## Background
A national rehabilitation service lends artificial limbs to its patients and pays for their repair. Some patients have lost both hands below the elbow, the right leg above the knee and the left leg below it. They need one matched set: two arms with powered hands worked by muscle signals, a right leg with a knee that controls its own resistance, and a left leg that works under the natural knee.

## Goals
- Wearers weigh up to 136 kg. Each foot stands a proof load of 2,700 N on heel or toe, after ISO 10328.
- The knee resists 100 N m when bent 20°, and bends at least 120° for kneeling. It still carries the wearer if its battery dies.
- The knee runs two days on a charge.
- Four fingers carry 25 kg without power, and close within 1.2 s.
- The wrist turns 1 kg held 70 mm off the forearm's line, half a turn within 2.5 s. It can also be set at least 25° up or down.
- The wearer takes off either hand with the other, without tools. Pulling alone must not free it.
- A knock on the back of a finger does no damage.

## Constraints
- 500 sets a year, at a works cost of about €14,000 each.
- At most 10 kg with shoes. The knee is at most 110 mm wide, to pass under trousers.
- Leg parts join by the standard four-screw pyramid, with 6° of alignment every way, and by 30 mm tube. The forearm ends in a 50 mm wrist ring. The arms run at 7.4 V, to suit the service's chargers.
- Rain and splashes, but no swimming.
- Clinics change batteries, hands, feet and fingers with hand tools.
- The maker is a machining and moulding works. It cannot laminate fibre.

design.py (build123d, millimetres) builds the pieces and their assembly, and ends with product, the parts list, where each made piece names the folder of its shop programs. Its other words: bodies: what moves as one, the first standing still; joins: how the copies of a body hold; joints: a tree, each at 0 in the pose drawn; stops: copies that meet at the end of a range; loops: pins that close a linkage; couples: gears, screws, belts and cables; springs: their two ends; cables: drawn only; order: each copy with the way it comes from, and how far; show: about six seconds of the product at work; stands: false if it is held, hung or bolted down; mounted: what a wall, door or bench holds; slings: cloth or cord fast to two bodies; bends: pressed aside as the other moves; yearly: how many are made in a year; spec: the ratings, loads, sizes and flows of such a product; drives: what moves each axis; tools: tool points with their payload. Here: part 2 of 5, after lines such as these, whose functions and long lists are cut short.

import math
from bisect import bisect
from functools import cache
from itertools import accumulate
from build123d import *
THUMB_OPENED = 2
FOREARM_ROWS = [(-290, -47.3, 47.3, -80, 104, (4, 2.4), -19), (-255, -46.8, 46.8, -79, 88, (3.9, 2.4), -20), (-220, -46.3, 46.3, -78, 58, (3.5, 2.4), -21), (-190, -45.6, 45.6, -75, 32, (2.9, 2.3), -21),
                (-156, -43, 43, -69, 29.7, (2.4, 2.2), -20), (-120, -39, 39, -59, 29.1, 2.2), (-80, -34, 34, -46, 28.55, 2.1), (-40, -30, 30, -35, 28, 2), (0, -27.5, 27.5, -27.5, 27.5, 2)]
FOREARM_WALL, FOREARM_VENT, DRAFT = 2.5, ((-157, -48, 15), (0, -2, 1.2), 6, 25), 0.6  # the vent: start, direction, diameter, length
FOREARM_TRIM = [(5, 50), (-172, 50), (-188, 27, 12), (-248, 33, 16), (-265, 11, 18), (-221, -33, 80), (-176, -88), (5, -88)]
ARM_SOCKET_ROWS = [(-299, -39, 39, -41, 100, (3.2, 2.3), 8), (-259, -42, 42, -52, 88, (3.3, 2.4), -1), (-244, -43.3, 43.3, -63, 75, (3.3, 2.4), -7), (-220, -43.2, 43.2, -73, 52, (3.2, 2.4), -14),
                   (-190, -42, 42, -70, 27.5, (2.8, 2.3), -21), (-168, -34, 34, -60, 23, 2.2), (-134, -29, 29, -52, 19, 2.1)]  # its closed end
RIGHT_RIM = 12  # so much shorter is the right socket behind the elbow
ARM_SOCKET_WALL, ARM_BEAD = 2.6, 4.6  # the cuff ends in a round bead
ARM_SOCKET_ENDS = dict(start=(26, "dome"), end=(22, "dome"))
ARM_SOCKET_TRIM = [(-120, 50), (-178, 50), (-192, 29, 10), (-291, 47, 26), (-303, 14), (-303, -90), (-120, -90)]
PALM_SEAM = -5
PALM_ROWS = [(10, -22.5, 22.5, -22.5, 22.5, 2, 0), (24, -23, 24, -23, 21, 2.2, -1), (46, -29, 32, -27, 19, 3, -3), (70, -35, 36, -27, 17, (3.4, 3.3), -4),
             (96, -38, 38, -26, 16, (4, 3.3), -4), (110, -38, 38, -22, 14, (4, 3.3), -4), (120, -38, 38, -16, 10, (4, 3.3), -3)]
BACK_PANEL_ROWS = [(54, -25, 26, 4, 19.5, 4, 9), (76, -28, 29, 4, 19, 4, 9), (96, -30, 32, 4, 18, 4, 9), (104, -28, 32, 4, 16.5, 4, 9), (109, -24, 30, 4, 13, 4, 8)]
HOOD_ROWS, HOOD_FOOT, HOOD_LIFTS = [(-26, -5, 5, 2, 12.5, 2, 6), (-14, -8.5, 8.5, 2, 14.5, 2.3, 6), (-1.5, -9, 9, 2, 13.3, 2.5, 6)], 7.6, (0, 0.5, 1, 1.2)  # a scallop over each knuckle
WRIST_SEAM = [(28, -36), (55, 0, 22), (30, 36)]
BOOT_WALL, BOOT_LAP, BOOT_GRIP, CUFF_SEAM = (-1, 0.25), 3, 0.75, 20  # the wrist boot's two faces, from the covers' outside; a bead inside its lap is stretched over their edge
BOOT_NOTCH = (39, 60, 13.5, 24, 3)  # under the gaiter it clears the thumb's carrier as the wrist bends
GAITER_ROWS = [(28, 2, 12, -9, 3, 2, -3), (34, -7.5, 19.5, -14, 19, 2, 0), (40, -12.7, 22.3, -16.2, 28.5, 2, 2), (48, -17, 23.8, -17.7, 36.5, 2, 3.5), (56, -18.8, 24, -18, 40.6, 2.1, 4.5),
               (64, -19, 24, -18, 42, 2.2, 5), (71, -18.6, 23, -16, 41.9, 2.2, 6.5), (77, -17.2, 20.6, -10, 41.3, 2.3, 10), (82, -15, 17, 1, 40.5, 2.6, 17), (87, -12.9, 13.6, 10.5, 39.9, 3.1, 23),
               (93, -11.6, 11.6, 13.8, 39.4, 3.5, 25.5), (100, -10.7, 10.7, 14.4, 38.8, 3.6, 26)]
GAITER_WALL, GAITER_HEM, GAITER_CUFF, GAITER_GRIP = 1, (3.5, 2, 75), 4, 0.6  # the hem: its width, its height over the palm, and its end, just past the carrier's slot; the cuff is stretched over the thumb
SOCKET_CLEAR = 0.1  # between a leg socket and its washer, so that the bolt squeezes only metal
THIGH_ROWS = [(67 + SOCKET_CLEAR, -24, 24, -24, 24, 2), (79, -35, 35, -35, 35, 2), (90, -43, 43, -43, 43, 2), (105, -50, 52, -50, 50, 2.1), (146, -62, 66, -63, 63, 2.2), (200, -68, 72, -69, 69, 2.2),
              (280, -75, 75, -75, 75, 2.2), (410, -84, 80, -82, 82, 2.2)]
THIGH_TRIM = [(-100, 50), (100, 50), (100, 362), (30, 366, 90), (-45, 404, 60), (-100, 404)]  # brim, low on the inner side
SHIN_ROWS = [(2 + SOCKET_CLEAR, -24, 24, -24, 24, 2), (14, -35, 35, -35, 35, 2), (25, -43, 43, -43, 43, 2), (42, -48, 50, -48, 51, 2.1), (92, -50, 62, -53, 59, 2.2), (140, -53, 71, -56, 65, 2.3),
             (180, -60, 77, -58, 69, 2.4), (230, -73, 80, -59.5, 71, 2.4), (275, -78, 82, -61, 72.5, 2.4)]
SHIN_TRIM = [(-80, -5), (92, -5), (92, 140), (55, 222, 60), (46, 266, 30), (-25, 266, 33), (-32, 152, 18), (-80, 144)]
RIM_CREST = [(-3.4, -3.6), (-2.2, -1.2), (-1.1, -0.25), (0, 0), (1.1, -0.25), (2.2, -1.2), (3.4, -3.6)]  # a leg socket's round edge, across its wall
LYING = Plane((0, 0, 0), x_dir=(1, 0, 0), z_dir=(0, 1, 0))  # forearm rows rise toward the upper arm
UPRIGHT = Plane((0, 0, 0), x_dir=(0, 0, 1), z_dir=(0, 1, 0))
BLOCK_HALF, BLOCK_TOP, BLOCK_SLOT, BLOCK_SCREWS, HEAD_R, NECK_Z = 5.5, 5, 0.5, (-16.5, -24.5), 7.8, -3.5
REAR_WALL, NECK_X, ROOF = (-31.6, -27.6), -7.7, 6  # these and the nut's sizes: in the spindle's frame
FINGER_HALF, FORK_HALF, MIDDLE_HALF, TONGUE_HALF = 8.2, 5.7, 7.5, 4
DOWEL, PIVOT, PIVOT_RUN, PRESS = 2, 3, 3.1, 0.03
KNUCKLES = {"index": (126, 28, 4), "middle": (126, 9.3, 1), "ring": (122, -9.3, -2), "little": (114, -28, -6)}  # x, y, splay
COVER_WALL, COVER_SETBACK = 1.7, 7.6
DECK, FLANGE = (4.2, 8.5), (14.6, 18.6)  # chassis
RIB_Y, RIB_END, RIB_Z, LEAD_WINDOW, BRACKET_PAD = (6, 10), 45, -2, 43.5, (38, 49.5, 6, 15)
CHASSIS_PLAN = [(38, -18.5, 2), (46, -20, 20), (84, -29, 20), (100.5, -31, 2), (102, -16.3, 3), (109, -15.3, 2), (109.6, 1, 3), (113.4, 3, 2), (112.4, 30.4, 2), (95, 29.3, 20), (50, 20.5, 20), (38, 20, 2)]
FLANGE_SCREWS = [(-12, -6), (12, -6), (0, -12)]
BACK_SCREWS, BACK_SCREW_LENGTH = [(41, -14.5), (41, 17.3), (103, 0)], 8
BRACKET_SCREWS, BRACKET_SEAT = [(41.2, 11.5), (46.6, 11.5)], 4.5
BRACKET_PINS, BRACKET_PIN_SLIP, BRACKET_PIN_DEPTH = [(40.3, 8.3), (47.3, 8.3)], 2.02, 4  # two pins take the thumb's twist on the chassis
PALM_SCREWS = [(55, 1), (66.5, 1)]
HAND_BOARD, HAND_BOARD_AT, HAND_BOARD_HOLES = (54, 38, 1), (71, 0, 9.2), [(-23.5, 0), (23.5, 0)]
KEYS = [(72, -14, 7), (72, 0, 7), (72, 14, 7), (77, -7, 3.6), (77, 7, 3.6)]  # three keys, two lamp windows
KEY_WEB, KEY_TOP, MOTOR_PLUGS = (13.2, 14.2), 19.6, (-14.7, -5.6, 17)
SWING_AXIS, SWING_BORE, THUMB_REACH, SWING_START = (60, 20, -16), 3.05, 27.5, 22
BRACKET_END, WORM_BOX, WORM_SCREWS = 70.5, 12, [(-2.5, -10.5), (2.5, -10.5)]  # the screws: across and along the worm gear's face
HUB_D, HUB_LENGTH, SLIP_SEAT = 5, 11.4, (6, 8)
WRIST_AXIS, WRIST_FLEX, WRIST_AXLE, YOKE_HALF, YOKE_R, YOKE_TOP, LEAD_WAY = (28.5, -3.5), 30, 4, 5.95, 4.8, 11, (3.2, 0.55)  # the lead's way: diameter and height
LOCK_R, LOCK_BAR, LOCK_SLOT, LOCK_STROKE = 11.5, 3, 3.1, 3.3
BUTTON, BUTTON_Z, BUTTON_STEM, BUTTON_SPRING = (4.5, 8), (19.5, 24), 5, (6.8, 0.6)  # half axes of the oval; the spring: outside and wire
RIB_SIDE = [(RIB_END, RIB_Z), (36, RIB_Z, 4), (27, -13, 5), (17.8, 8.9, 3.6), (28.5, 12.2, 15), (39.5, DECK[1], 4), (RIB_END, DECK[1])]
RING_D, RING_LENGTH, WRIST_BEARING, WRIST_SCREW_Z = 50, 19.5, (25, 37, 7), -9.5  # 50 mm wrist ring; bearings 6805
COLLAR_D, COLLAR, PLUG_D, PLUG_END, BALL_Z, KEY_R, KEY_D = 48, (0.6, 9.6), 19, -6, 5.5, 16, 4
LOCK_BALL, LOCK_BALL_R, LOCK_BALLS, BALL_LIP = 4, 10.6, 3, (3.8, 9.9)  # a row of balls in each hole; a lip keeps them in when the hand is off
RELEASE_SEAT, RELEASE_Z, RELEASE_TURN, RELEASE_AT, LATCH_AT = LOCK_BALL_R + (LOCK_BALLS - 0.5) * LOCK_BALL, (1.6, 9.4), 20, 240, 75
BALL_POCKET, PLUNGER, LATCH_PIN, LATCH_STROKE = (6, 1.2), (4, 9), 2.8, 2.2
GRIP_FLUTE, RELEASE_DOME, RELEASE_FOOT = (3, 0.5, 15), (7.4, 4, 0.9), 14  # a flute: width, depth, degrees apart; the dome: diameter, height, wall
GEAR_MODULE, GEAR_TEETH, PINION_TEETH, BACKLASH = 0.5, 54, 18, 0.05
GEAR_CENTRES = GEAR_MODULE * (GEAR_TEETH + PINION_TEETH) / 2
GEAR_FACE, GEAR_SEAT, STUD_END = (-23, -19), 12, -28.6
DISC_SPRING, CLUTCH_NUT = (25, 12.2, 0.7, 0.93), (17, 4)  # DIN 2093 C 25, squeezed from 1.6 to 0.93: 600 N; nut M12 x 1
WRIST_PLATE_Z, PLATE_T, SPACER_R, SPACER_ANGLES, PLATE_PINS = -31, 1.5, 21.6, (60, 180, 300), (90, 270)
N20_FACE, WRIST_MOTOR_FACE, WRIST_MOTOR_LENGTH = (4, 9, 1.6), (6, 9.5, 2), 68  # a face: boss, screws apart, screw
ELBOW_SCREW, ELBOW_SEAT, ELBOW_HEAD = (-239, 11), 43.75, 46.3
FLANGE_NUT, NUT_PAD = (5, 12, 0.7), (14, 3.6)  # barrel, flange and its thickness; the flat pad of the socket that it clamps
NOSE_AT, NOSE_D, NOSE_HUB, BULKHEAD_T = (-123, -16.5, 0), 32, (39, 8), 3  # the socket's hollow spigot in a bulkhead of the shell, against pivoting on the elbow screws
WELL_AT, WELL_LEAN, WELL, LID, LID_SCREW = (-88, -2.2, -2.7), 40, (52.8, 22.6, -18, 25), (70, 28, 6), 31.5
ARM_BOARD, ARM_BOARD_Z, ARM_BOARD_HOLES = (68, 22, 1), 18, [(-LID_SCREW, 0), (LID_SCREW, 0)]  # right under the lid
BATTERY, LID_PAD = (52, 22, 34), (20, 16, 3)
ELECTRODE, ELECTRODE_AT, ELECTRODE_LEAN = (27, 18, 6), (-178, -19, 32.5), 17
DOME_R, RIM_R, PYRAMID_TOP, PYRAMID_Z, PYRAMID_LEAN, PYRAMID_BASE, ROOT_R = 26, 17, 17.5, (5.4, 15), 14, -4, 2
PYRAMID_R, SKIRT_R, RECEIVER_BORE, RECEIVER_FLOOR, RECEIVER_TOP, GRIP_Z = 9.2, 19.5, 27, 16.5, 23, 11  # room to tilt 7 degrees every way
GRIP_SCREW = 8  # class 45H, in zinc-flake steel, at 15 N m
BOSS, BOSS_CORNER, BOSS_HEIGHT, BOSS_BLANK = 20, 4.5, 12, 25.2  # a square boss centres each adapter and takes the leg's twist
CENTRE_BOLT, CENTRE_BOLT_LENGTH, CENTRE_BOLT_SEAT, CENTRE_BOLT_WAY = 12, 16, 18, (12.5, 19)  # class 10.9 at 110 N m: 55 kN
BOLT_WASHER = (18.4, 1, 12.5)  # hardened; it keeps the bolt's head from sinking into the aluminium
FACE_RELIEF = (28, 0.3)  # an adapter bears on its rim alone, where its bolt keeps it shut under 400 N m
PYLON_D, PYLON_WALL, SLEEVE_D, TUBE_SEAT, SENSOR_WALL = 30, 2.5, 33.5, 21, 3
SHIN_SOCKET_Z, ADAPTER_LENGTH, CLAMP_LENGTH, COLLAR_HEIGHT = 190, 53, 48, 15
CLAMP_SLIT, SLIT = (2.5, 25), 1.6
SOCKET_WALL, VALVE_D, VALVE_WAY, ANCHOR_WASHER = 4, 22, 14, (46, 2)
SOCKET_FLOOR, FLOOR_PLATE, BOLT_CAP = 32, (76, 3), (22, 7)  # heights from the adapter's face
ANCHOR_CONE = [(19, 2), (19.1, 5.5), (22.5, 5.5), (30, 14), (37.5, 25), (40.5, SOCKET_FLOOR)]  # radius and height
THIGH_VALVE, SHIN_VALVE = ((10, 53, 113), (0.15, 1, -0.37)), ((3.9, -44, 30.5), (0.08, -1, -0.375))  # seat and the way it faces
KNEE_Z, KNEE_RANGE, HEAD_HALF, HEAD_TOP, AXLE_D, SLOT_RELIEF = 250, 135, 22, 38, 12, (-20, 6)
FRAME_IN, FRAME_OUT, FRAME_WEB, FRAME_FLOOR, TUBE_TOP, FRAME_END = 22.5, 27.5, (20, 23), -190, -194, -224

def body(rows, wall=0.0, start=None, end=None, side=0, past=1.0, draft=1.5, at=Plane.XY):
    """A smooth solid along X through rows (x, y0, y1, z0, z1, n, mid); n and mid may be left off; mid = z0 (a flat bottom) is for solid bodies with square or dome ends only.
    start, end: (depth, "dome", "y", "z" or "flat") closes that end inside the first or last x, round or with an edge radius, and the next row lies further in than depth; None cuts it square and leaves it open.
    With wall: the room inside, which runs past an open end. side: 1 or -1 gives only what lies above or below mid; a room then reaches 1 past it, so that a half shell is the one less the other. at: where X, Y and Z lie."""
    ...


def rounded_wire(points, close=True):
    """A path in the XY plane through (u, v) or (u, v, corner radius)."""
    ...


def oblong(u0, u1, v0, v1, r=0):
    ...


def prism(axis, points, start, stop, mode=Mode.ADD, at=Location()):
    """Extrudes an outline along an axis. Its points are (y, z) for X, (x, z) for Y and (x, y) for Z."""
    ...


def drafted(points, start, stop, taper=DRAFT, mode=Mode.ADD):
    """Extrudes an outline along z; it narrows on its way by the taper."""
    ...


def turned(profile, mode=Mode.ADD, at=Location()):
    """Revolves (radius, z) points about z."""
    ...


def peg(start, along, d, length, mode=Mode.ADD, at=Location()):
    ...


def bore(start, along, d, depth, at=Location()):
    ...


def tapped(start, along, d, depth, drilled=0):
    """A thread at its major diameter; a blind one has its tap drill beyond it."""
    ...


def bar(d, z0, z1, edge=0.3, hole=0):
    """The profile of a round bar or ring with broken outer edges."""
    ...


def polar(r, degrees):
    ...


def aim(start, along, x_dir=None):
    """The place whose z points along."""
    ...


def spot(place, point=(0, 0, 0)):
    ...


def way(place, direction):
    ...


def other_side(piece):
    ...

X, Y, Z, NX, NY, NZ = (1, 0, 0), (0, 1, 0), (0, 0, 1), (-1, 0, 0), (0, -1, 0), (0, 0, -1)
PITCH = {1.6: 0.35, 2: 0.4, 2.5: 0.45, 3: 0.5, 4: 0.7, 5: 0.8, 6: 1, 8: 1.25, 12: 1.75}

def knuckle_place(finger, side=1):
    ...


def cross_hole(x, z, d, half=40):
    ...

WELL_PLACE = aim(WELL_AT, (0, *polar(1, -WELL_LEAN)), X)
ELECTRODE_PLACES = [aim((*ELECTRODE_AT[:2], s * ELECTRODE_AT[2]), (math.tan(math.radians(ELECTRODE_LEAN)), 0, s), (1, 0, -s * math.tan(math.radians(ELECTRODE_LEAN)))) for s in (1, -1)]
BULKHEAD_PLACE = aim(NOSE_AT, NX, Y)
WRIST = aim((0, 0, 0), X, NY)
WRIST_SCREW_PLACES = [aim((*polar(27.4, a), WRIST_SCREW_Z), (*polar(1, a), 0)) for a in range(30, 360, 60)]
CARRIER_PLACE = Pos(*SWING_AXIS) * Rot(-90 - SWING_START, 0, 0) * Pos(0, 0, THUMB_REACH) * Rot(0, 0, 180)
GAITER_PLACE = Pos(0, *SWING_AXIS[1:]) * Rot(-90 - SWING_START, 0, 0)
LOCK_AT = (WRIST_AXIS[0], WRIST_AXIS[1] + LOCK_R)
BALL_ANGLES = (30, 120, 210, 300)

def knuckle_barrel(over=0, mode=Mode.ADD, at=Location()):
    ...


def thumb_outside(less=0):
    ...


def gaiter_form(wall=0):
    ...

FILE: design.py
@cache
def make_thumb_gaiter():
    """A thin web of very soft rubber, 15 Shore A, that folds and stretches with the thumb. Its hem is bonded to the covers all round the carrier's slot, and its cuff to the thumb, so that nothing gets in."""
    (width, height, hem_end), to_hand, end = GAITER_HEM, GAITER_PLACE.inverse(), GAITER_ROWS[-1][0]
    thumb, boot = to_hand * CARRIER_PLACE * Rot(0, THUMB_OPENED, 0) * thumb_outside(GAITER_GRIP), to_hand * boot_form(BOOT_WALL[0])
    with BuildPart() as hem:
        add(gaiter_form(-width))
        add(to_hand * palm_form(-height), mode=Mode.INTERSECT)
        prism("X", oblong(-50, 50, -50, 50), hem_end, end + 9, Mode.SUBTRACT)
    with BuildPart() as crotch:  # under the closed thumb it lies free on the palm, and lifts as the thumb opens
        add(to_hand * palm_form(-GAITER_WALL))
        prism("X", oblong(-50, 50, -50, 50), hem_end - width, end, Mode.INTERSECT)
    with BuildPart() as room:
        add(gaiter_form(GAITER_WALL))
        prism("X", oblong(-50, 50, -50, 50), GAITER_ROWS[0][0] + width, end - GAITER_CUFF, Mode.INTERSECT)
        add(crotch.part, mode=Mode.SUBTRACT)
    with BuildPart() as gaiter:
        add(gaiter_form())
        add(hem.part)
        for inside in (room.part, to_hand * palm_form(), boot, thumb):
            add(inside, mode=Mode.SUBTRACT)
    return gaiter.part


def make_left_thumb_gaiter():
    return other_side(make_thumb_gaiter())


# ---- Palm
@cache
def make_right_thumb_bracket():
    x, y, z = SWING_AXIS
    fork = [(BRACKET_END, y + 4.3, 1), (x + 6.1, y + 4.3, 1), (x + 6.1, 12.4, 2.6), (x - 6.1, 12.4, 2.6), (x - 6.1, y + 4.3, 1), (50, y + 4.3, 1)]
    with BuildPart() as bracket:
        prism("Z", [(38, 6, 2), (47, 6, 4), (52.5, -2, 2), (BRACKET_END, -2), *fork, (48, 15, 2.6), (38, 15, 2)], z - 4.3, -9.5)
        prism("Z", oblong(*BRACKET_PAD, 2), -9.5, RIB_Z)
        bore((46, y, z), X, SWING_BORE, 9)
        bore((BRACKET_END, y, z), NX, HUB_D, 6)
        for u, v in BRACKET_SCREWS:
            tapped((u, v, RIB_Z), NZ, 2.5, 6.5, 8.5)
        for u, v in BRACKET_PINS:
            bore((u, v, RIB_Z), NZ, DOWEL, BRACKET_PIN_DEPTH)
        for u, v in PALM_SCREWS:
            tapped((u, v, z - 4.3), Z, 2, 6, 7.5)
        for u, v in WORM_SCREWS:
            tapped((BRACKET_END, y + v, z + u), NX, 2, 5, 6.5)
    return bracket.part


def make_left_thumb_bracket():
    return other_side(make_right_thumb_bracket())


def motor_holes(x, y, t, face=N20_FACE, play=0.2):
    """For the face of a gear motor, its screws along y."""
    boss, apart, screw = face
    bore((x, y, 0), Z, boss + play, t)
    for s in (1, -1):
        bore((x, y + s * apart / 2, 0), Z, screw + 0.2, t)


def lock_track():
    """Where the middle of the lock bar lies in the chassis: for each of the three settings, pressed and locked."""
    return [[tuple(Vector(WRIST_AXIS) + polar(r, 90 + a))[:2] for r in (LOCK_R - LOCK_STROKE, LOCK_R)] for a in (-WRIST_FLEX, 0, WRIST_FLEX)]


def make_wrist_yoke():
    (x, z), (lead, lead_z), back = WRIST_AXIS, LEAD_WAY, FLANGE[0]
    with BuildPart() as yoke:
        prism("X", [(-16, -2.8, 2), (-16, -9, 4), (-6, -16.5, 4), (6, -16.5, 4), (16, -9, 4), (16, -2.8, 2)], *FLANGE)
        prism("Y", [(back, z - YOKE_R), (x + YOKE_R, z - YOKE_R, YOKE_R), (x + YOKE_R, YOKE_TOP, 1.2), (back, YOKE_TOP)], -YOKE_HALF, YOKE_HALF)
        cross_hole(x, z, WRIST_AXLE + 0.05)
        with BuildSketch(Plane.XZ):  # its two ends stop the button
            with Locations((x, LOCK_AT[1] - LOCK_STROKE / 2)):
                SlotCenterToCenter(LOCK_STROKE, LOCK_SLOT, rotation=90)
        extrude(amount=YOKE_HALF, both=True, mode=Mode.SUBTRACT)
        bore((x, 0, YOKE_TOP), NZ, BUTTON_STEM + 0.1, YOKE_TOP - lead_z - 1)
        bore((back, 0, lead_z), X, lead, 20)
        bore((back, 0, lead_z), X, 8, 4)
        for v, w in FLANGE_SCREWS:
            bore((back, v, w), X, 3.2, 4)
    return yoke.part


def wrist_button_blank():
    (under, top), r, rim, foot = BUTTON_Z, BUTTON_STEM / 2, BUTTON[1] + 0.1, LOCK_AT[1] - 2.5
    with BuildPart() as blank:
        turned([(0, foot), (r - 0.3, foot), (r, foot + 0.3), (r, under), (rim, under), (rim, top - 1.6), (3, top), (0, top)])
    return blank.part


def button_plan(over=0):
    return Face(Wire([Edge.make_ellipse(BUTTON[0] + over, BUTTON[1] + over)]))


def make_wrist_button():
    with BuildPart() as button:
        add(wrist_button_blank())
        extrude(button_plan(), amount=30, dir=Z, mode=Mode.INTERSECT)
        cross_hole(0, LOCK_AT[1], LOCK_BAR + 0.05)
    return button.part


@cache
def make_right_chassis():
    (inner, outer), track = RIB_Y, lock_track()
    with BuildPart() as chassis:
        prism("Z", CHASSIS_PLAN, *DECK)
        prism("Z", oblong(*BRACKET_PAD, 2), RIB_Z, DECK[0])
        for start in (inner, -outer):  # two ribs carry the fingers' moment to the wrist's axle and lock bar
            prism("Y", RIB_SIDE, start, start + outer - inner)
        prism("Z", oblong(FLANGE[0], LEAD_WINDOW, -inner, inner, 3.5), RIB_Z, DECK[1], Mode.SUBTRACT)  # the yoke swings here, and the lead comes up
        cross_hole(*WRIST_AXIS, WRIST_AXLE)
        with BuildSketch(Plane.XZ):
            SlotArc(Edge.make_three_point_arc(*(pressed for pressed, _ in track)), LOCK_SLOT + 0.1)
            with Locations(WRIST_AXIS), PolarLocations(LOCK_R - LOCK_STROKE / 2, 3, 90 - WRIST_FLEX, 2 * WRIST_FLEX, endpoint=True):
                SlotCenterToCenter(LOCK_STROKE, LOCK_SLOT)
        extrude(amount=outer, both=True, mode=Mode.SUBTRACT)
        for x, y in HAND_BOARD_HOLES:
            peg((HAND_BOARD_AT[0] + x, y, DECK[1]), Z, 4.6, HAND_BOARD_AT[2] - DECK[1])
            tapped((HAND_BOARD_AT[0] + x, y, HAND_BOARD_AT[2]), NZ, 2, 6)
        for finger in KNUCKLES:
            at = knuckle_place(finger)
            prism("Z", oblong(REAR_WALL[0] - 2.7, -6, -BLOCK_HALF - 0.05, BLOCK_HALF + 0.05, 2.6), 0, BLOCK_TOP, Mode.SUBTRACT, at)
            for x in BLOCK_SCREWS:
                bore((x, 0, 9), NZ, 2.2, 5, at)
                bore((x, 0, BLOCK_TOP + 1.4), Z, 4.3, 3, at)
        for x, y in BRACKET_SCREWS:
            bore((x, y, DECK[1]), NZ, 2.7, DECK[1] - RIB_Z)
            bore((x, y, BRACKET_SEAT), Z, 4.8, DECK[1])  # the board's plug passes over their heads
        for x, y in BRACKET_PINS:
            bore((x, y, RIB_Z), Z, BRACKET_PIN_SLIP, BRACKET_PIN_DEPTH)
        for x, y in BACK_SCREWS:
            bore((x, y, DECK[1]), NZ, 2.4, DECK[1] - DECK[0])
    return chassis.part


def make_left_chassis():
    return other_side(make_right_chassis())


def palm_plan(setback):
    """The palm as far as a line that steps along behind the four knuckles."""
    line = [spot(knuckle_place(finger), (-setback, y, 0))[:2] for finger in KNUCKLES for y in (9.6 + (setback - COVER_SETBACK), -8.4 + (setback - COVER_SETBACK))]
    return [(0, 50), (line[0][0] - 1, 50), *line[1:-1], (line[-1][0] - 1.4, -50), (0, -50)]


@cache
def palm_form(wall=0):
    return body(PALM_ROWS, wall, draft=0)


def wrist_plan(lap=0):
    """All that lies behind the covers' edge."""
    return [(0, -36), *[(x + lap, *rest) for x, *rest in WRIST_SEAM], (0, 36)]


def boot_form(wall):
    with BuildPart() as form:
        add(palm_form(wall))
        prism("Z", wrist_plan(BOOT_LAP), -40, 40, Mode.INTERSECT)
    return form.part


@cache
def make_right_wrist_boot():
    """It closes the wrist's hinge: its cuff is bonded to the plug and its front to the covers, and a raised lip wipes the button."""
    outside, start = boot_form(BOOT_WALL[0]), PALM_ROWS[0][0]
    with BuildPart() as seam:
        prism("X", oblong(-40, 40, -40, 40), CUFF_SEAM - 1, CUFF_SEAM)
        add(palm_form(BOOT_WALL[0] + 0.35), mode=Mode.SUBTRACT)
    with BuildPart() as room:
        add(palm_form(BOOT_WALL[1]))
        prism("Z", wrist_plan(1), -40, 40, Mode.INTERSECT)
    with BuildPart() as boot:
        add(outside)
        add(seam.part, mode=Mode.SUBTRACT)
        extrude(Pos(WRIST_AXIS[0], 0, 15) * button_plan(1.5), amount=BUTTON_Z[1] - 16.6, dir=Z)
        add(palm_form(BOOT_GRIP), mode=Mode.SUBTRACT)
        add(room.part, mode=Mode.SUBTRACT)
        turned(oblong(20.9, 22.8, start - 1, FLANGE[0] - 0.6), at=WRIST)
        prism("X", oblong(-40, 40, -40, 40), 0, start, Mode.SUBTRACT)
        prism("Z", oblong(*BOOT_NOTCH), -40, SWING_AXIS[2], Mode.SUBTRACT)
        extrude(Pos(WRIST_AXIS[0], 0, 10) * button_plan(0.05), amount=20, dir=Z, mode=Mode.SUBTRACT)
    return boot.part


def make_left_wrist_boot():
    return other_side(make_right_wrist_boot())


@cache
def palm_skin():
    with BuildPart() as room:
        add(palm_form(COVER_WALL))
        prism("Z", palm_plan(COVER_SETBACK + 1.5), -40, 40, Mode.INTERSECT)
        for x, y in BACK_SCREWS:
            bore((x, y, DECK[1]), Z, 5.6, 20)
            prism("Z", oblong(x, x + 7, y - 1.5, y + 1.5), KEY_WEB[1] + 0.6, 30, Mode.SUBTRACT)
        for x, y in PALM_SCREWS:
            bore((x, y, SWING_AXIS[2] - 4.3), NZ, 7.4, 20)
        prism("Z", oblong(66, 81, -19.5, 19.5, 4), KEY_WEB[1], 30, Mode.SUBTRACT)
    with BuildPart() as wrist:  # two lugs for the rear screws reach in under the boot
        prism("Z", wrist_plan(), -40, 40)
        for x, y in BACK_SCREWS[:2]:
            prism("Z", oblong(x - 3, x + 12, y - 3, y + 3, 2.9), 0, 40, Mode.SUBTRACT)
    with BuildPart() as skin:
        add(palm_form())
        prism("Z", palm_plan(COVER_SETBACK), -40, 40, Mode.INTERSECT)
        add(body(BACK_PANEL_ROWS, start=(15, "z"), draft=0))
        for finger, lift in zip(KNUCKLES, HOOD_LIFTS):
            add(knuckle_place(finger) * body([(*row[:4], row[4] + lift, *row[5:]) for row in HOOD_ROWS], draft=0))
        add(room.part, mode=Mode.SUBTRACT)
        add(wrist.part, mode=Mode.SUBTRACT)
        for finger in KNUCKLES:
            at = knuckle_place(finger)
            prism("Z", oblong(0.1 - COVER_SETBACK, 10, -FINGER_HALF - 1, FINGER_HALF + 1.1), -40, HOOD_FOOT, Mode.SUBTRACT, at)
            prism("Y", oblong(-10.6, 12, -14, 2.8, 3), -FINGER_HALF - 0.4, FINGER_HALF + (0.4 if finger == "index" else 10), Mode.SUBTRACT, at)
            prism("Z", oblong(-12, 4, -BLOCK_HALF - 0.4, BLOCK_HALF + 0.4), -12, BLOCK_TOP + 0.4, Mode.SUBTRACT, at)
            knuckle_barrel(0.45, Mode.SUBTRACT, at)
    return skin.part


@cache
def make_right_back_cover():
    skin = palm_skin()
    with BuildPart() as cover:
        add(skin)
        prism("Z", oblong(0, 130, -50, 50), PALM_SEAM, 40, Mode.INTERSECT)
        for x, y, d in KEYS:
            bore((x, y, 10), Z, d + (0.6 if d > 4 else -0.4), 12)  # the keys run free, the lamp windows grip
        for x, y in BACK_SCREWS:
            bore((x, y, DECK[0]), Z, 1.7, BACK_SCREW_LENGTH + 1.5)
    return cover.part


def make_left_back_cover():
    return other_side(make_right_back_cover())


@cache
def make_right_palm_cover():
    skin, (x, y, z) = palm_skin(), SWING_AXIS
    with BuildPart() as cover:
        add(skin)
        prism("Z", oblong(0, 130, -50, 50), -40, PALM_SEAM, Mode.INTERSECT)
        prism("Z", oblong(x - 10, x + 11, y - 8, 60, 1.5), -40, 0, Mode.SUBTRACT)  # the thumb carrier swings here
        prism("X", [(y - 7, -22.5), (y - 10, -28.5), (y - 7, -28.5)], x - 8, x + 8, Mode.SUBTRACT)
        for u, v in PALM_SCREWS:
            bore((u, v, z), NZ, 2.4, 20)
            bore((u, v, z - 7.3), NZ, 4.6, 20)
        for u, v in BACK_SCREWS:  # a driver reaches the back cover's screws
            bore((u, v, PALM_SEAM), NZ, 5, 30)
    return cover.part


def make_left_palm_cover():
    return other_side(make_right_palm_cover())


def make_keypad():
    with BuildPart() as keypad:
        prism("Z", oblong(67, 80, -18.5, 18.5, 4), *KEY_WEB)
        for x, y, d in KEYS:
            turned([(0, KEY_WEB[1]), (d / 2, KEY_WEB[1]), (d / 2, KEY_TOP, 1), (0, KEY_TOP)], at=Pos(x, y))
        for x, y, _ in KEYS[:3]:
            peg((x, y, KEY_WEB[0]), NZ, 2.5, 0.8)
    return keypad.part


def bare_board(size, holes):
    with BuildPart() as board:
        with BuildSketch():
            RectangleRounded(size[0], size[1], 2)
            with Locations(*holes):
                Circle(1.2, mode=Mode.SUBTRACT)
        extrude(amount=size[2])
    return board.part


def make_hand_board():
    return bare_board(HAND_BOARD, HAND_BOARD_HOLES)


def make_arm_board():
    return bare_board(ARM_BOARD, ARM_BOARD_HOLES)


# ---- Wrist
def wrist_plug_blank():
    r = PLUG_D / 2 - 0.02
    with BuildPart() as plug:
        turned([(4, PLUG_END), (r - 1, PLUG_END), (r, PLUG_END + 1.5), (r, COLLAR[1], 0.5), (21, COLLAR[1]), (21, FLANGE[0] - 0.5), (20.5, FLANGE[0]), (4, FLANGE[0])])
    return plug.part


def make_wrist_plug():
    with BuildPart() as plug:
        add(wrist_plug_blank())
        with Locations((0, 0, BALL_Z)):
            Torus(LOCK_BALL_R - 0.03, LOCK_BALL / 2, mode=Mode.SUBTRACT)
        for y, z in FLANGE_SCREWS:
            tapped((-y, -z, FLANGE[0]), NZ, 3, 5)
        bore((0, -KEY_R, FLANGE[0]), NZ, KEY_D + 0.1, 5)
    return plug.part


def wrist_coupling_blank():
    r, rim, stud, journal = RELEASE_SEAT, COLLAR_D / 2 - 0.8, GEAR_SEAT / 2 - 0.015, WRIST_BEARING[0] / 2 + 0.005  # journal k5
    with BuildPart() as coupling:
        turned([(4, STUD_END), (stud - 0.6, STUD_END), (stud, STUD_END + 0.6), (stud, GEAR_FACE[1]), (journal - 0.4, GEAR_FACE[1]), (journal, GEAR_FACE[1] + 0.8), (journal, 0), (14.2, 0),
                (14.2, COLLAR[0]), (rim, COLLAR[0]), (rim, RELEASE_Z[0] - 0.05), (r, RELEASE_Z[0] - 0.05), (r, COLLAR[1] - 0.5), (r - 0.5, COLLAR[1]),
                (PLUG_D / 2 + 0.5, COLLAR[1]), (PLUG_D / 2, COLLAR[1] - 0.5), (PLUG_D / 2, PLUG_END - 0.5), (4, PLUG_END - 0.5)])
    return coupling.part


def radial(r, degrees):
    return aim((*polar(r, degrees), BALL_Z), (*polar(1, degrees), 0), Z)


RELEASE_FLUTES, LATCH_HOLE = [a - RELEASE_TURN - RELEASE_AT for a in BALL_ANGLES], LATCH_PIN + 0.2
GRIP_FLUTES = [a for a in range(30, 331, GRIP_FLUTE[2]) if abs(a - (LATCH_AT - RELEASE_AT) % 360) > 20]
RELEASE_STOP, RELEASE_BORE = RELEASE_AT + RELEASE_TURN / 2, 2 * RELEASE_SEAT + 0.1
RELEASE_SLOT = (COLLAR_D / 2 - 0.3) * math.sin(math.radians(RELEASE_TURN / 2))  # from its middle to the centre of each end


def make_wrist_coupling():
    with BuildPart() as coupling:
        add(wrist_coupling_blank())
        for a in BALL_ANGLES:
            bore((0, 0, 0), Z, LOCK_BALL + 0.1, 12, radial(BALL_LIP[1], a))
            bore((0, 0, 0), NZ, BALL_LIP[0], 2, radial(BALL_LIP[1], a))
        bore((0, 0, 0), NZ, PLUNGER[0], PLUNGER[1] + 0.2, radial(RELEASE_SEAT, LATCH_AT))
        tapped(spot(radial(RELEASE_SEAT, RELEASE_STOP)), (*polar(-1, RELEASE_STOP), 0), 3, 6, 7.5)
        bore((0, -KEY_R, COLLAR[1]), NZ, KEY_D + 0.1, 5)
    return coupling.part


def release_ring_blank(stock=0):
    r, inner, (low, high) = COLLAR_D / 2, RELEASE_BORE / 2, RELEASE_Z
    with BuildPart() as ring:
        turned([(inner + 0.6, low), (r - 0.6, low), (r, low + 0.6), (r, high - 0.6), (r - 0.6, high), (inner - stock, high), (inner - stock, low + 0.6 + stock)])
    return ring.part


def make_release_ring():
    """It backs the lock balls. A sprung pin stands 2 deep in its hole and bolts it against any drag. The other hand grips the fluted ring, which presses the button over that pin;
    the wrist's own motor then turns 20 degrees, four pockets stand over the balls, and the hand pulls off. Inside"""
    d, depth = BALL_POCKET
    with BuildPart() as ring:
        add(release_ring_blank())
        for a in RELEASE_FLUTES:
            bore((*polar(RELEASE_SEAT + depth - d / 2, a), 0), Z, d, COLLAR[1])
        for a in GRIP_FLUTES:
            bore((*polar((COLLAR_D + GRIP_FLUTE[0]) / 2 - GRIP_FLUTE[1], a), 0), Z, GRIP_FLUTE[0], COLLAR[1])
        prism("X", oblong(-RELEASE_SLOT - 1.5, RELEASE_SLOT + 1.5, BALL_Z - 1.55, BALL_Z + 1.55, 1.5), 15, 25, Mode.SUBTRACT)
        bore((0, 0, 0), NZ, LATCH_HOLE, 5, radial(COLLAR_D / 2, LATCH_AT - RELEASE_AT))
    return ring.part


RELEASE_STEM = RELEASE_SEAT + LATCH_STROKE - 0.1 - COLLAR_D / 2


def release_button_outside():
    d, height, wall = RELEASE_DOME
    with BuildPart() as outside:
        prism("Z", oblong(-d / 2, d / 2, -RELEASE_FOOT / 2, RELEASE_FOOT / 2, 3), RELEASE_STEM, wall)
        peg((-d, 0, -COLLAR_D / 2), X, COLLAR_D + 2 * wall - 0.1, 2 * d, Mode.INTERSECT)
        turned([(0, 0), (d / 2 - 0.1, 0), (d / 2 - 0.4, height, 2), (0, height)])
    return outside.part


def release_button_room():
    (d, height, wall), r = RELEASE_DOME, LATCH_PIN / 2
    with BuildPart() as room:
        peg((-d, 0, -COLLAR_D / 2), X, COLLAR_D, 2 * d)
        turned([(0, -1), (d / 2 - wall, -1), (d / 2 - wall - 0.3, height - wall, 0.9), (0, height - wall)])
        bore((0, 0, RELEASE_STEM), Z, 2 * r, 2 * height)
    return room.part


def make_release_button():
    """A rubber dome on the palm side of the ring. Its stem pushes the sprung pin out of the ring, and it seals that hole"""
    outside, room = release_button_outside(), release_button_room()
    with BuildPart() as button:
        add(outside)
        add(room, mode=Mode.SUBTRACT)
    return button.part


def gear_outline(teeth):
    """Involute teeth of 20 degrees, one of them on +x."""
    pitch, pressure = GEAR_MODULE * teeth / 2, math.radians(20)
    base, tip, root = pitch * math.cos(pressure), pitch + GEAR_MODULE, pitch - 1.25 * GEAR_MODULE
    involute = lambda r: math.tan(a := math.acos(min(base / r, 1))) - a
    half = lambda r: math.degrees((math.pi * GEAR_MODULE / 2 - BACKLASH) / (2 * pitch) + involute(pitch) - involute(r) + (r == root) * 0.08 * GEAR_MODULE / r)
    edges = []
    for k in range(teeth):
        a, b = 360 * k / teeth, 360 * (k + 1) / teeth
        rising, falling = ([polar(r, a + s * half(r)) for r in (root, pitch, tip)] for s in (-1, 1))
        edges += [Edge.make_three_point_arc(*rising), Edge.make_line(rising[2], falling[2]), Edge.make_three_point_arc(*falling[::-1]), Edge.make_line(falling[0], polar(root, b - half(root)))]
    return Face(Wire(edges))


def gear_blank(teeth, face, hole, hub_d=0, hub_end=0):
    with BuildPart() as blank:
        peg((0, 0, face[0]), Z, GEAR_MODULE * (teeth + 2), face[1] - face[0])
        if hub_d:
            peg((0, 0, hub_end), Z, hub_d, face[0] - hub_end)
        bore((0, 0, face[1]), NZ, hole, 10)
    return blank.part


WRIST_GEAR = (GEAR_TEETH, GEAR_FACE, GEAR_SEAT)
WRIST_PINION = (PINION_TEETH, (-23.4, -20), 3, 7.6, -27.6)


def make_wrist_gear():
    """A disc spring presses it on the coupling's shoulder: it drives by friction, and slips at 1.4 N m before teeth or gearhead suffer. It also keeps the rear bearing on."""
    with BuildPart() as gear:
        add(gear_blank(*WRIST_GEAR))
        extrude(gear_outline(GEAR_TEETH), amount=30, dir=NZ, mode=Mode.INTERSECT)
    return gear.part


def make_disc_spring():
    d, hole, t, height = DISC_SPRING
    with BuildPart() as spring:
        turned([(hole / 2, -height), (hole / 2 + 0.5, -height), (d / 2, -t), (d / 2, 0), (d / 2 - 0.5, 0), (hole / 2, t - height)])
    return spring.part


def make_wrist_pinion():
    with BuildPart() as pinion:
        add(gear_blank(*WRIST_PINION))
        extrude(gear_outline(PINION_TEETH), amount=30, dir=NZ, mode=Mode.INTERSECT)
        tapped((0, 4, -25.5), NY, 2, 4)
    return pinion.part

def wrist_ring_blank():
    r, seat, width = RING_D / 2 - 0.1, WRIST_BEARING[1] / 2 - 0.01, WRIST_BEARING[2]  # seats N7
    with BuildPart() as ring:
        turned([(seat + 0.4, 0), (r - 0.5, 0), (r, -0.5), (r, 0.8 - RING_LENGTH), (r - 0.8, -RING_LENGTH), (seat + 0.4, -RING_LENGTH), (seat, 0.4 - RING_LENGTH),
                (seat, GEAR_FACE[1] + width), (17, GEAR_FACE[1] + width), (17, -width), (seat, -width), (seat, -0.4)])
    return ring.part


def make_wrist_ring():
    with BuildPart() as ring:
        add(wrist_ring_blank())
        for at in WRIST_SCREW_PLACES:
            tapped(spot(at), way(at, NZ), 3, 12)
        for a in SPACER_ANGLES:
            tapped((*polar(SPACER_R, a), -RING_LENGTH), Z, 2.5, 6, 8)
        for a in PLATE_PINS:
            bore((*polar(SPACER_R, a), -RING_LENGTH), Z, DOWEL, 4.5)
    return ring.part


def make_wrist_motor_plate():
    """Two pins and the motor's boss sit in reamed holes, and hold the gears' centre distance."""
    with BuildPart() as plate:
        peg((0, 0, 0), Z, RING_D - 0.6, PLATE_T)
        bore((0, 0, 0), Z, 12.6, PLATE_T)
        motor_holes(GEAR_CENTRES, 0, PLATE_T, WRIST_MOTOR_FACE, 0.02)
        for d, angles in ((2.7, SPACER_ANGLES), (DOWEL + 0.02, PLATE_PINS)):
            for a in angles:
                bore((*polar(SPACER_R, a), 0), Z, d, PLATE_T)
    return plate.part


def make_slip_ring():
    with BuildPart() as stator:
        turned([(0, -18), (6.2, -18), (6.2, -2), (11, -2), (11, 0), (6.2, 0), (6.2, PLATE_T), (2.55, PLATE_T), (2.55, -6), (0, -6)])
    return stator.part


def make_slip_ring_rotor():
    top = PLUG_END - 0.5 - WRIST_PLATE_Z
    with BuildPart() as rotor:
        turned([(0, -6), (2.5, -6), (2.5, 2), (3.95, 2), (3.95, top), (1.8, top), (1.8, top - 9), (0, top - 9)])
    return rotor.part


def make_coaxial_plug():
    with BuildPart() as plug:
        turned([(0, -9), (1.75, -9, 1), (1.75, 0), (3.95, 0), (3.95, 10), (0, 10)])
    return plug.part


def motor_face(boss, apart, screw):
    """On z = 0, its screws along y."""
    peg((0, 0, 0), Z, boss, 0.8)
    bore((0, 0, -4.5), Z, 3.06, 6)
    for s in (1, -1):
        tapped((0, s * apart / 2, 0), NZ, screw, 1.5 * screw)


def make_wrist_motor():
    with BuildPart() as motor:
        turned(bar(12, -WRIST_MOTOR_LENGTH, 0))
        for z in (-8, -37.5, -62):  # back-stop, gearhead, motor, Hall counter
            turned(oblong(5.7, 7, z - 0.2, z + 0.2), Mode.SUBTRACT)
        motor_face(*WRIST_MOTOR_FACE)
    return motor.part


def make_gear_motor():
    with BuildPart() as motor:
        peg((0, 0, -9), NZ, 12, 15)
        prism("Z", oblong(-5, 5, -7, 7), -25, 0, Mode.INTERSECT)
        prism("Z", oblong(-5, 5, -6, 6, 0.5), -9, 0)
        peg((0, 0, -24), NZ, 5, 1)
        motor_face(*N20_FACE)
    return motor.part


def make_worm_gear_motor():
    half = WORM_BOX / 2
    with BuildPart() as motor:
        prism("Z", oblong(-half, half, -13, half, 1.5), -WORM_BOX, 0)
        prism("Y", oblong(-5, 5, -WORM_BOX, 0, 3), -34, -13)
        peg((0, 0, 0), Z, HUB_D - 0.04, 1)
        bore((0, 0, -4.5), Z, 3.06, 6)
        for x, y in WORM_SCREWS:
            bore((x, y, 0), NZ, 2.2, WORM_BOX)
    return motor.part


def make_gear_motor_shaft(length=10):
    with BuildPart() as shaft:
        peg((0, 0, -4.5), Z, 3, length + 4.5)
        prism("Z", oblong(-2, 2, 1, 2), 1, length, Mode.SUBTRACT)
    return shaft.part


def countersink(at, d, depth):
    """For a countersunk screw to ISO 10642 whose head lies in the place's xy plane."""
    turned([(0, 3), (1.12 * d + 3, 3), (0.55 * d, -0.57 * d), (0.55 * d, -depth), (0, -depth)], Mode.SUBTRACT, at)


def forearm_form(wall=0):
    return body(FOREARM_ROWS, wall, draft=0, at=LYING)


def forearm_outside():
    r, lean = RING_D / 2, RING_LENGTH * math.tan(math.radians(DRAFT))
    with BuildPart() as outside:
        add(forearm_form())
        turned([(0, 1), (r + lean + 1.4, 1), (r + lean, -0.4), (r, -RING_LENGTH), (0, -RING_LENGTH)], Mode.SUBTRACT, WRIST)
    return outside.part


def forearm_room():
    with BuildPart() as room:
        add(forearm_form(FOREARM_WALL))
        prism("X", oblong(-50, 50, -50, 50), -RING_LENGTH, 5, Mode.SUBTRACT)
    return room.part


def lid_plan(over):
    return case_plan((*LID[:2], 5), -over)


def lid_window():
    with BuildPart() as window:
        drafted(lid_plan(0.2), ARM_BOARD_Z, 120, -DRAFT)
    return WELL_PLACE * window.part


FOREARM_SCREWS = [*(aim((*ELBOW_SCREW, s * ELBOW_HEAD), (0, 0, s)) for s in (1, -1)), *(WRIST * at for at in WRIST_SCREW_PLACES)]


def make_right_forearm_shell():
    outside, room, window = forearm_outside(), forearm_room(), lid_window()
    with BuildPart() as shell:
        add(outside)
        add(room, mode=Mode.SUBTRACT)
        prism("Z", FOREARM_TRIM, -60, 60, Mode.INTERSECT)
        add(window, mode=Mode.SUBTRACT)
        for at in FOREARM_SCREWS:
            countersink(at, 3, 4)
        bore(*FOREARM_VENT)
    return shell.part


def battery_well_outside():
    (length, width, floor, _), under, room = WELL, ARM_BOARD_Z - 2, WELL_PLACE.inverse() * forearm_form(FOREARM_WALL + 0.03)
    with BuildPart() as outside:
        drafted(lid_plan(2.3), under, 40)
        add(room, mode=Mode.INTERSECT)
        drafted(oblong(-length / 2 - 2, length / 2 + 2, -width / 2 - 2, width / 2 + 2, 2.4), under, floor - 1.6)
        for x, y in ARM_BOARD_HOLES:  # a boss for each lid screw
            drafted(oblong(*sorted((0.87 * x, 1.08 * x)), -2.4, 2.4, 2.2), under, ARM_BOARD_Z - 8.5)
    return outside.part


def battery_well_room():
    length, width, floor, seat = WELL
    with BuildPart() as room:
        drafted(oblong(-length / 2, length / 2, -width / 2, width / 2, 0.5), floor, ARM_BOARD_Z, -DRAFT)
        drafted(lid_plan(-0.2), ARM_BOARD_Z, seat, -DRAFT)
        drafted(lid_plan(0.3), seat, 40, -DRAFT)
        # Ways for the leads, through both ends and beside the board
        drafted(oblong(-40, 40, -10, 10, 1), ARM_BOARD_Z, 40, -DRAFT)
        prism("Z", oblong(-16, 9, -width / 2 - 2.4, width / 2 + 2.4, 2), ARM_BOARD_Z - 2.8, ARM_BOARD_Z)
    return room.part


def make_right_battery_well():
    """A tray for the board over a pit for the pack, bonded under the shell's window"""
    outside, room = battery_well_outside(), battery_well_room()
    with BuildPart() as well:
        add(outside)
        add(room, mode=Mode.SUBTRACT)
        for x, y in ARM_BOARD_HOLES:
            bore((x, y, ARM_BOARD_Z), NZ, 1.7, 9)
    return well.part


def make_left_battery_well():
    return other_side(make_right_battery_well())


def make_bulkhead():
    """It is wedged and bonded in the shell's taper, and carries the socket's spigot"""
    (hub, length), r, room = NOSE_HUB, NOSE_D / 2 + 0.2, BULKHEAD_PLACE.inverse() * forearm_form(FOREARM_WALL + 0.03)
    with BuildPart() as bulkhead:
        drafted(oblong(-60, -1, -50, 50), 0, BULKHEAD_T, -DRAFT)
        add(room, mode=Mode.INTERSECT)
        turned([(0, 0), (hub / 2 - 0.1, 0), (hub / 2, BULKHEAD_T), (hub / 2 - 0.1, length), (0, length)])
        turned([(0, 0), (r + 0.05, 0), (r, BULKHEAD_T), (r + 0.05, length - 1), (r + 0.8, length), (0, length)], Mode.SUBTRACT)
    return bulkhead.part


def make_left_forearm_shell():
    return other_side(make_right_forearm_shell())


def ring_through(points):
    return Wire([Edge.make_spline(points, periodic=True, parameters=list(range(len(points) + 1)))])


def bead(stations, d):
    """A closed round bead through a ring of cross-section planes."""
    line = lambda a: ring_through([plane.from_local_coords(polar(d / 2, a)) for plane in stations])
    return Solid(Shell([Shell.make_loft([line(half + a) for a in range(0, 181, 30)]).face() for half in (0, 180)]))


def rim_stations(middle, axis, trim, count=60):
    """Planes across a socket's trim line, x out of the wall. middle: the body whose surface runs inside that wall."""
    with BuildPart() as kept:
        prism(axis, trim, -110, 110)
    skin = (middle & kept.part).faces().filter_by(GeomType.BSPLINE)
    rim = Wire.combine([edge for edge in skin.edges() if kept.part.shell().distance_to(edge @ 0.5) < 0.01], 0.01)[0]
    return [Plane(rim @ t, x_dir=skin.sort_by_distance(rim @ t)[0].normal_at(rim @ t), z_dir=rim % t) for t in (k / count for k in range(count))]


def shortened(table, by):
    return [(x + min(by, max(ARM_SOCKET_ROWS[2][0] - x, 0) / 3), *rest) for x, *rest in table]


def arm_socket_form(shorter, wall):
    return body(shortened(ARM_SOCKET_ROWS, shorter), wall, draft=0, at=LYING, **ARM_SOCKET_ENDS)


def arm_socket(shorter):
    """Soft silicone. Its round cuff stretches over the elbow's knuckles and holds above them; behind the shell's ears it folds as the arm is straightened."""
    u, v, r = ELECTRODE[0] / 2 - 0.1, ELECTRODE[1] / 2 - 0.1, NOSE_D / 2
    stations = rim_stations(arm_socket_form(shorter, ARM_SOCKET_WALL / 2), "Z", shortened(ARM_SOCKET_TRIM, shorter))
    with BuildPart() as closed:
        add(arm_socket_form(shorter, 0))
        turned([(r - 4, 0), (r - 1, 0), (r, 1), (r, 11, 4), (r + 5, 18), (r - 8, 18), (r - 4, 10, 4)], at=aim(NOSE_AT, NX))
        for at in ELECTRODE_PLACES:
            prism("Z", oblong(-u - 2, u + 2, -v - 2, v + 2, 6), -3, 5, at=at)
            prism("Z", oblong(-9, 8, -v - 2, v + 2), 5, ELECTRODE[2] + 1.2, at=at)
        add(arm_socket_form(shorter, ARM_SOCKET_WALL), mode=Mode.SUBTRACT)
    with BuildPart() as socket:
        add(closed.part.cut(bead(stations, ARM_BEAD - 0.4)).solids().sort_by(SortBy.VOLUME)[-1])
        add(bead(stations, ARM_BEAD))
        for at in ELECTRODE_PLACES:
            prism("Z", oblong(-u, u, -v, v, 4), -6, ELECTRODE[2], Mode.SUBTRACT, at)
            prism("Z", oblong(-12, 12, 2 - v, v - 2), 0, 12, Mode.SUBTRACT, at)  # two lips behind the electrode press it on the skin
        for s in (1, -1):
            peg((*ELBOW_SCREW, s * ELBOW_SEAT), (0, 0, -s), *NUT_PAD)
        bore((*ELBOW_SCREW, -50), Z, FLANGE_NUT[0], 100)
    return socket.part


def make_right_arm_socket():
    return arm_socket(RIGHT_RIM)


def make_left_arm_socket():
    return arm_socket(0)


def make_battery_lid():
    length, width, height = LID
    with BuildPart() as lid:
        prism("X", [(-width / 2 - 1, 0), (width / 2 + 1, 0), (width / 2 + 1, 2.2), (0, height + 1.5, 36), (-width / 2 - 1, 2.2)], -length / 2, length / 2)
        prism("Z", oblong(-length / 2, length / 2, -width / 2, width / 2, 5), 0, 10, Mode.INTERSECT)
        bore((8, 0, 0), Z, 14.3, 10)
        for x, y in ARM_BOARD_HOLES:  # its posts clamp the board
            peg((x, y, 0), NZ, 5, WELL[3] - ARM_BOARD_Z - ARM_BOARD[2])
            bore((x, y, 3), NZ, 2.4, 10)
            bore((x, y, 3), Z, 4.6, 10)
    return lid.part


def make_charging_port():
    with BuildPart() as port:
        turned([(0, 0.5), (7, 0.5), (7, 8.5, 1), (4, 8.5), (4, 7.7), (0, 7.7)])
    return port.part


def pouch(length, width, height):
    with BuildPart() as cell:
        prism("Z", oblong(-length / 2, length / 2, -width / 2, width / 2, 2), 0, height)
    return cell.part


def make_arm_battery():
    return pouch(*BATTERY)


def make_lid_pad():
    return pouch(*LID_PAD)


def make_electrode():
    length, width, height = ELECTRODE
    with BuildPart() as electrode:
        prism("Z", oblong(-length / 2, length / 2, -width / 2, width / 2, 4), 0, height)
        for x in (-9, 0, 9):
            prism("Z", oblong(x - 2, x + 2, -6, 6, 1.5), -1, 0)
    return electrode.part


def dome(r0, r1):
    """Profile points of the spherical seat, from one radius to another."""
    a, b, low = math.asin(r0 / DOME_R), math.asin(r1 / DOME_R), math.sqrt(DOME_R ** 2 - RIM_R ** 2)
    at = lambda r, t: (r * math.sin(t), r * math.cos(t) - low)
    return [at(DOME_R, a), (*at(DOME_R / math.cos((b - a) / 2), (a + b) / 2), DOME_R), at(DOME_R, b)]


def square(play=0):
    half = (BOSS + play) / 2
    return oblong(-half, half, -half, half, BOSS_CORNER)


def square_boss(at):
    """Squares the round boss that stands on the place's xy plane."""
    rim = Face(Wire.make_circle(BOSS_BLANK / 2 + 1), [rounded_wire(square(-0.06))])
    extrude(at * rim, amount=BOSS_HEIGHT, dir=way(at, Z), mode=Mode.SUBTRACT)


def boss_pocket(at):
    """Below the place's xy plane: the pocket for a boss, and behind it the way for its bolt."""
    shank, head = CENTRE_BOLT_WAY
    bore((0, 0, 0), NZ, *FACE_RELIEF, at)
    prism("Z", square(), -BOSS_HEIGHT - 0.3, 0, Mode.SUBTRACT, at)
    bore((0, 0, 0), NZ, shank, CENTRE_BOLT_SEAT, at)
    bore((0, 0, -CENTRE_BOLT_SEAT), NZ, head, 60, at)


def pyramid_half(z):
    return PYRAMID_TOP / 2 + (z - PYRAMID_Z[1]) * math.tan(math.radians(PYRAMID_LEAN))


GRIP_PLACES = [Rot(0, 0, a) * Pos(pyramid_half(GRIP_Z), 0, GRIP_Z) * Rot(0, 90 + PYRAMID_LEAN, 0) for a in range(0, 360, 90)]
FLANK = Pos(pyramid_half(PYRAMID_Z[0]), 0, PYRAMID_Z[0]) * Rot(0, PYRAMID_LEAN, 0)
CORE_R = (CENTRE_BOLT - PITCH[CENTRE_BOLT]) / 2


def pyramid_blank(boss=BOSS_HEIGHT):
    top, end, lean = PYRAMID_Z[1], PYRAMID_BASE - boss, math.asin((PYRAMID_R + ROOT_R) / (DOME_R + ROOT_R))
    (r, z), *seat = dome(DOME_R * math.sin(lean), SKIRT_R)
    root = (PYRAMID_R, z + (r - PYRAMID_R) * math.tan(lean), ROOT_R)
    with BuildPart() as blank:
        turned([(0, top), (PYRAMID_R - 0.3, top), (PYRAMID_R, top - 0.3), root, *seat, (SKIRT_R, PYRAMID_BASE), (0, PYRAMID_BASE)])
        if boss:
            peg((0, 0, end), Z, BOSS_BLANK, boss)
    return blank.part


def pyramid_flanks():
    """The neck is solid, 13.5 square, and runs into the dome by a radius all round."""
    for a in range(0, 360, 90):
        prism("Y", [(0, 0, ROOT_R), (8, 0), (8, 12), (0, 12)], -15, 15, Mode.SUBTRACT, Rot(0, 0, a) * FLANK)


def make_pyramid():
    with BuildPart() as pyramid:
        add(pyramid_blank())
        pyramid_flanks()
        square_boss(aim((0, 0, PYRAMID_BASE), NZ, X))
        tapped((0, 0, PYRAMID_BASE - BOSS_HEIGHT), Z, CENTRE_BOLT, 13, 16)
    return pyramid.part


def receiver_blank(above):
    """The cup that sits on a pyramid's dome; above: the rest of the profile, from outside to inside."""
    with BuildPart() as blank:
        turned([*dome(RECEIVER_BORE / 2, RIM_R), (18, 0), (18, 2), (19.5, 4.5, 2), (19.5, 12.5, 2), *above])
    return blank.part


def sleeve(length, hole):
    r = SLEEVE_D / 2
    return [(r, 17), (r, length - 0.4), (r - 0.4, length), (hole / 2 + 0.4, length), (hole / 2, length - 0.4), (hole / 2, TUBE_SEAT), (RECEIVER_BORE / 2, TUBE_SEAT)]


SENSOR_LENGTH = KNEE_Z + TUBE_TOP
TUBE_ADAPTER = sleeve(ADAPTER_LENGTH, PYLON_D + 0.1)
CLAMP_ADAPTER = sleeve(CLAMP_LENGTH, PYLON_D)
SENSOR_TUBE = [(17, 17), (PYLON_D / 2, 22, 5), (PYLON_D / 2, SENSOR_LENGTH - 0.6), (PYLON_D / 2 - 0.6, SENSOR_LENGTH), (PYLON_D / 2 - SENSOR_WALL, SENSOR_LENGTH),
               (PYLON_D / 2 - SENSOR_WALL, RECEIVER_FLOOR), (RECEIVER_BORE / 2, RECEIVER_FLOOR)]
SOCKET_RECEIVER = [(18.5, 15), (18.5, RECEIVER_TOP), (BOSS_BLANK / 2, RECEIVER_TOP), (BOSS_BLANK / 2, RECEIVER_TOP + BOSS_HEIGHT), (CORE_R, RECEIVER_TOP + BOSS_HEIGHT), (CORE_R, RECEIVER_FLOOR), (RECEIVER_BORE / 2, RECEIVER_FLOOR)]


def receiver(above):
    with BuildPart() as cup:
        add(receiver_blank(above))
        for at in GRIP_PLACES:
            tapped(spot(at), way(at, Z), GRIP_SCREW, 15)
    return cup.part


def make_tube_adapter():
    return receiver(TUBE_ADAPTER)


def make_sensor_tube():
    return receiver(SENSOR_TUBE)


def make_socket_receiver():
    with BuildPart() as adapter:
        add(receiver(SOCKET_RECEIVER))
        square_boss(Pos(0, 0, RECEIVER_TOP))
        tapped((0, 0, RECEIVER_TOP + BOSS_HEIGHT), NZ, CENTRE_BOLT, RECEIVER_TOP + BOSS_HEIGHT - RECEIVER_FLOOR)
    return adapter.part


def make_clamp_adapter():
    with BuildPart() as adapter:
        add(receiver(CLAMP_ADAPTER))
        prism("X", oblong(-CLAMP_SLIT[0] / 2, CLAMP_SLIT[0] / 2, CLAMP_SLIT[1], CLAMP_LENGTH + 3, CLAMP_SLIT[0] / 2), 10, 20, Mode.SUBTRACT)
    return adapter.part


def make_clamp_collar():
    with BuildPart() as collar:
        with BuildSketch() as plan:
            Circle(20)
            with Locations((20, 0)):
                RectangleRounded(14, 17, 3)
            fillet([v for v in plan.vertices() if abs(math.hypot(v.X, v.Y) - 20) < 0.01 and v.X > 0], 3.5)
            Circle(SLEEVE_D / 2, mode=Mode.SUBTRACT)
        extrude(amount=COLLAR_HEIGHT)
        prism("Z", oblong(10, 30, -SLIT / 2, SLIT / 2), 0, COLLAR_HEIGHT, Mode.SUBTRACT)
        bore((21.5, 0, COLLAR_HEIGHT / 2), Y, 5.5, 20)
        bore((21.5, 7.5, COLLAR_HEIGHT / 2), Y, 9, 20)
        tapped((21.5, 0, COLLAR_HEIGHT / 2), NY, 5, 20)
    return collar.part


PYLON_LENGTH = SHIN_SOCKET_Z + PYRAMID_BASE - 2 * TUBE_SEAT


def make_pylon():
    with BuildPart() as pylon:
        turned(bar(PYLON_D, 0, PYLON_LENGTH, 0.3, PYLON_D - 2 * PYLON_WALL))
    return pylon.part


def socket_anchor_blank():
    hole, seat, ledge = CENTRE_BOLT_WAY[0] / 2, FLOOR_PLATE[0] / 2 + 0.15, SOCKET_FLOOR - FLOOR_PLATE[1]
    with BuildPart() as blank:
        turned([(hole, ANCHOR_WASHER[1]), *ANCHOR_CONE, (seat, SOCKET_FLOOR), (seat, ledge), (seat - 3, ledge), (27, CENTRE_BOLT_SEAT), (hole, CENTRE_BOLT_SEAT)])
    return blank.part


def make_socket_anchor():
    """A cup that is wedged and bonded in the socket's end; a washer under it traps the socket's lip."""
    with BuildPart() as anchor:
        add(socket_anchor_blank())
        boss_pocket(aim((0, 0, 0), NZ, X))
    return anchor.part


def make_anchor_washer():
    return make_round(*ANCHOR_WASHER, FACE_RELIEF[0])


def make_bolt_washer():
    return make_round(*BOLT_WASHER)


def make_floor_plate():
    return make_round(*FLOOR_PLATE, BOLT_CAP[0])


def make_bolt_cap():
    (d, height), (head_d, head) = BOLT_CAP, HEADS["ISO4762"][CENTRE_BOLT]
    with BuildPart() as cap:
        turned(bar(d + 1, -height, 0, 0.8))
        bore((0, 0, CENTRE_BOLT_SEAT + BOLT_WASHER[1] + head - SOCKET_FLOOR), NZ, head_d, height)
    return cap.part


THIGH_SOCKET, SHIN_SOCKET = (THIGH_ROWS, "X", THIGH_TRIM, THIGH_VALVE), (SHIN_ROWS, "Y", SHIN_TRIM, SHIN_VALVE)


def socket_base(rows):
    return rows[0][0] - SOCKET_CLEAR - ANCHOR_WASHER[1]


def socket_room(rows, wall):
    """Where the limb lies: a flat floor, then the socket's own shape."""
    with BuildPart() as room:
        add(body(rows, wall, at=UPRIGHT, draft=0))
        bore((0, 0, socket_base(rows) + SOCKET_FLOOR), NZ, 200, 50)
    return room.part


def socket_mouth(rows, axis, trim):
    """A funnel that stands on the trim line and rounds the edge there."""
    stations, top = rim_stations(body(rows, SOCKET_WALL / 2, at=UPRIGHT, draft=0), axis, trim, 90), rows[-1][0] + 10
    up = math.copysign(1, sum(plane.y_dir.Z for plane in stations))
    crest = [ring_through([plane.from_local_coords((u, up * v)) for plane in stations]) for u, v in RIM_CREST]
    inner, outer = (ring_through([(k * plane.origin.X, k * plane.origin.Y, top) for plane in stations]) for k in (0.5, 1.7))
    sides = [Face.make_surface_from_curves(a.edge(), b.edge()) for a, b in ((inner, crest[0]), (crest[-1], outer))]
    return Solid(Shell([Shell.make_loft(crest).face(), *sides, Face(outer, [inner])]))


def thigh_outside():
    with BuildPart() as outside:
        add(body(THIGH_ROWS, at=UPRIGHT, draft=0))
        turned([(0, 0), (15.5, 0), (18, -5), (0, -5)], at=aim(*THIGH_VALVE))
    return outside.part


def shin_outside():
    return body(SHIN_ROWS, at=UPRIGHT, draft=0)


def socket_inside(rows):
    room = socket_room(rows, SOCKET_WALL)
    with BuildPart() as inside:
        add(room)
        turned([(0, ANCHOR_WASHER[1]), *[(r + 0.1, z) for r, z in ANCHOR_CONE], (0, SOCKET_FLOOR)], at=Pos(0, 0, socket_base(rows)))
    return inside.part


def leg_socket(outside, rows, trim_axis, trim, valve):
    inside, mouth = socket_inside(rows), socket_mouth(rows, trim_axis, trim)
    with BuildPart() as socket:
        add(outside)
        add(inside, mode=Mode.SUBTRACT)
        add(mouth, mode=Mode.SUBTRACT)
        bore((0, 0, 3), NZ, VALVE_D, VALVE_WAY, aim(*valve))
    return socket.part


def make_thigh_socket():
    return leg_socket(thigh_outside(), *THIGH_SOCKET)


def make_shin_socket():
    return leg_socket(shin_outside(), *SHIN_SOCKET)


def make_shin_valve():
    with BuildPart() as valve:
        turned([(0, -2.5), (VALVE_D / 2, -2.5), (VALVE_D / 2, 0), (13.5, 0), (15.5, 1.5), (15.5, 4.5, 1.2), (10, 4.5), (10, 6.5), (12, 6.5, 0.6), (12, 13, 1.5), (6, 13), (6, 15.5, 1.2), (0, 15.5)])
        for a in range(0, 360, 30):  # grip on its screw cap
            bore((*polar(12.6, a), 5.5), Z, 2.6, 9)
    return valve.part
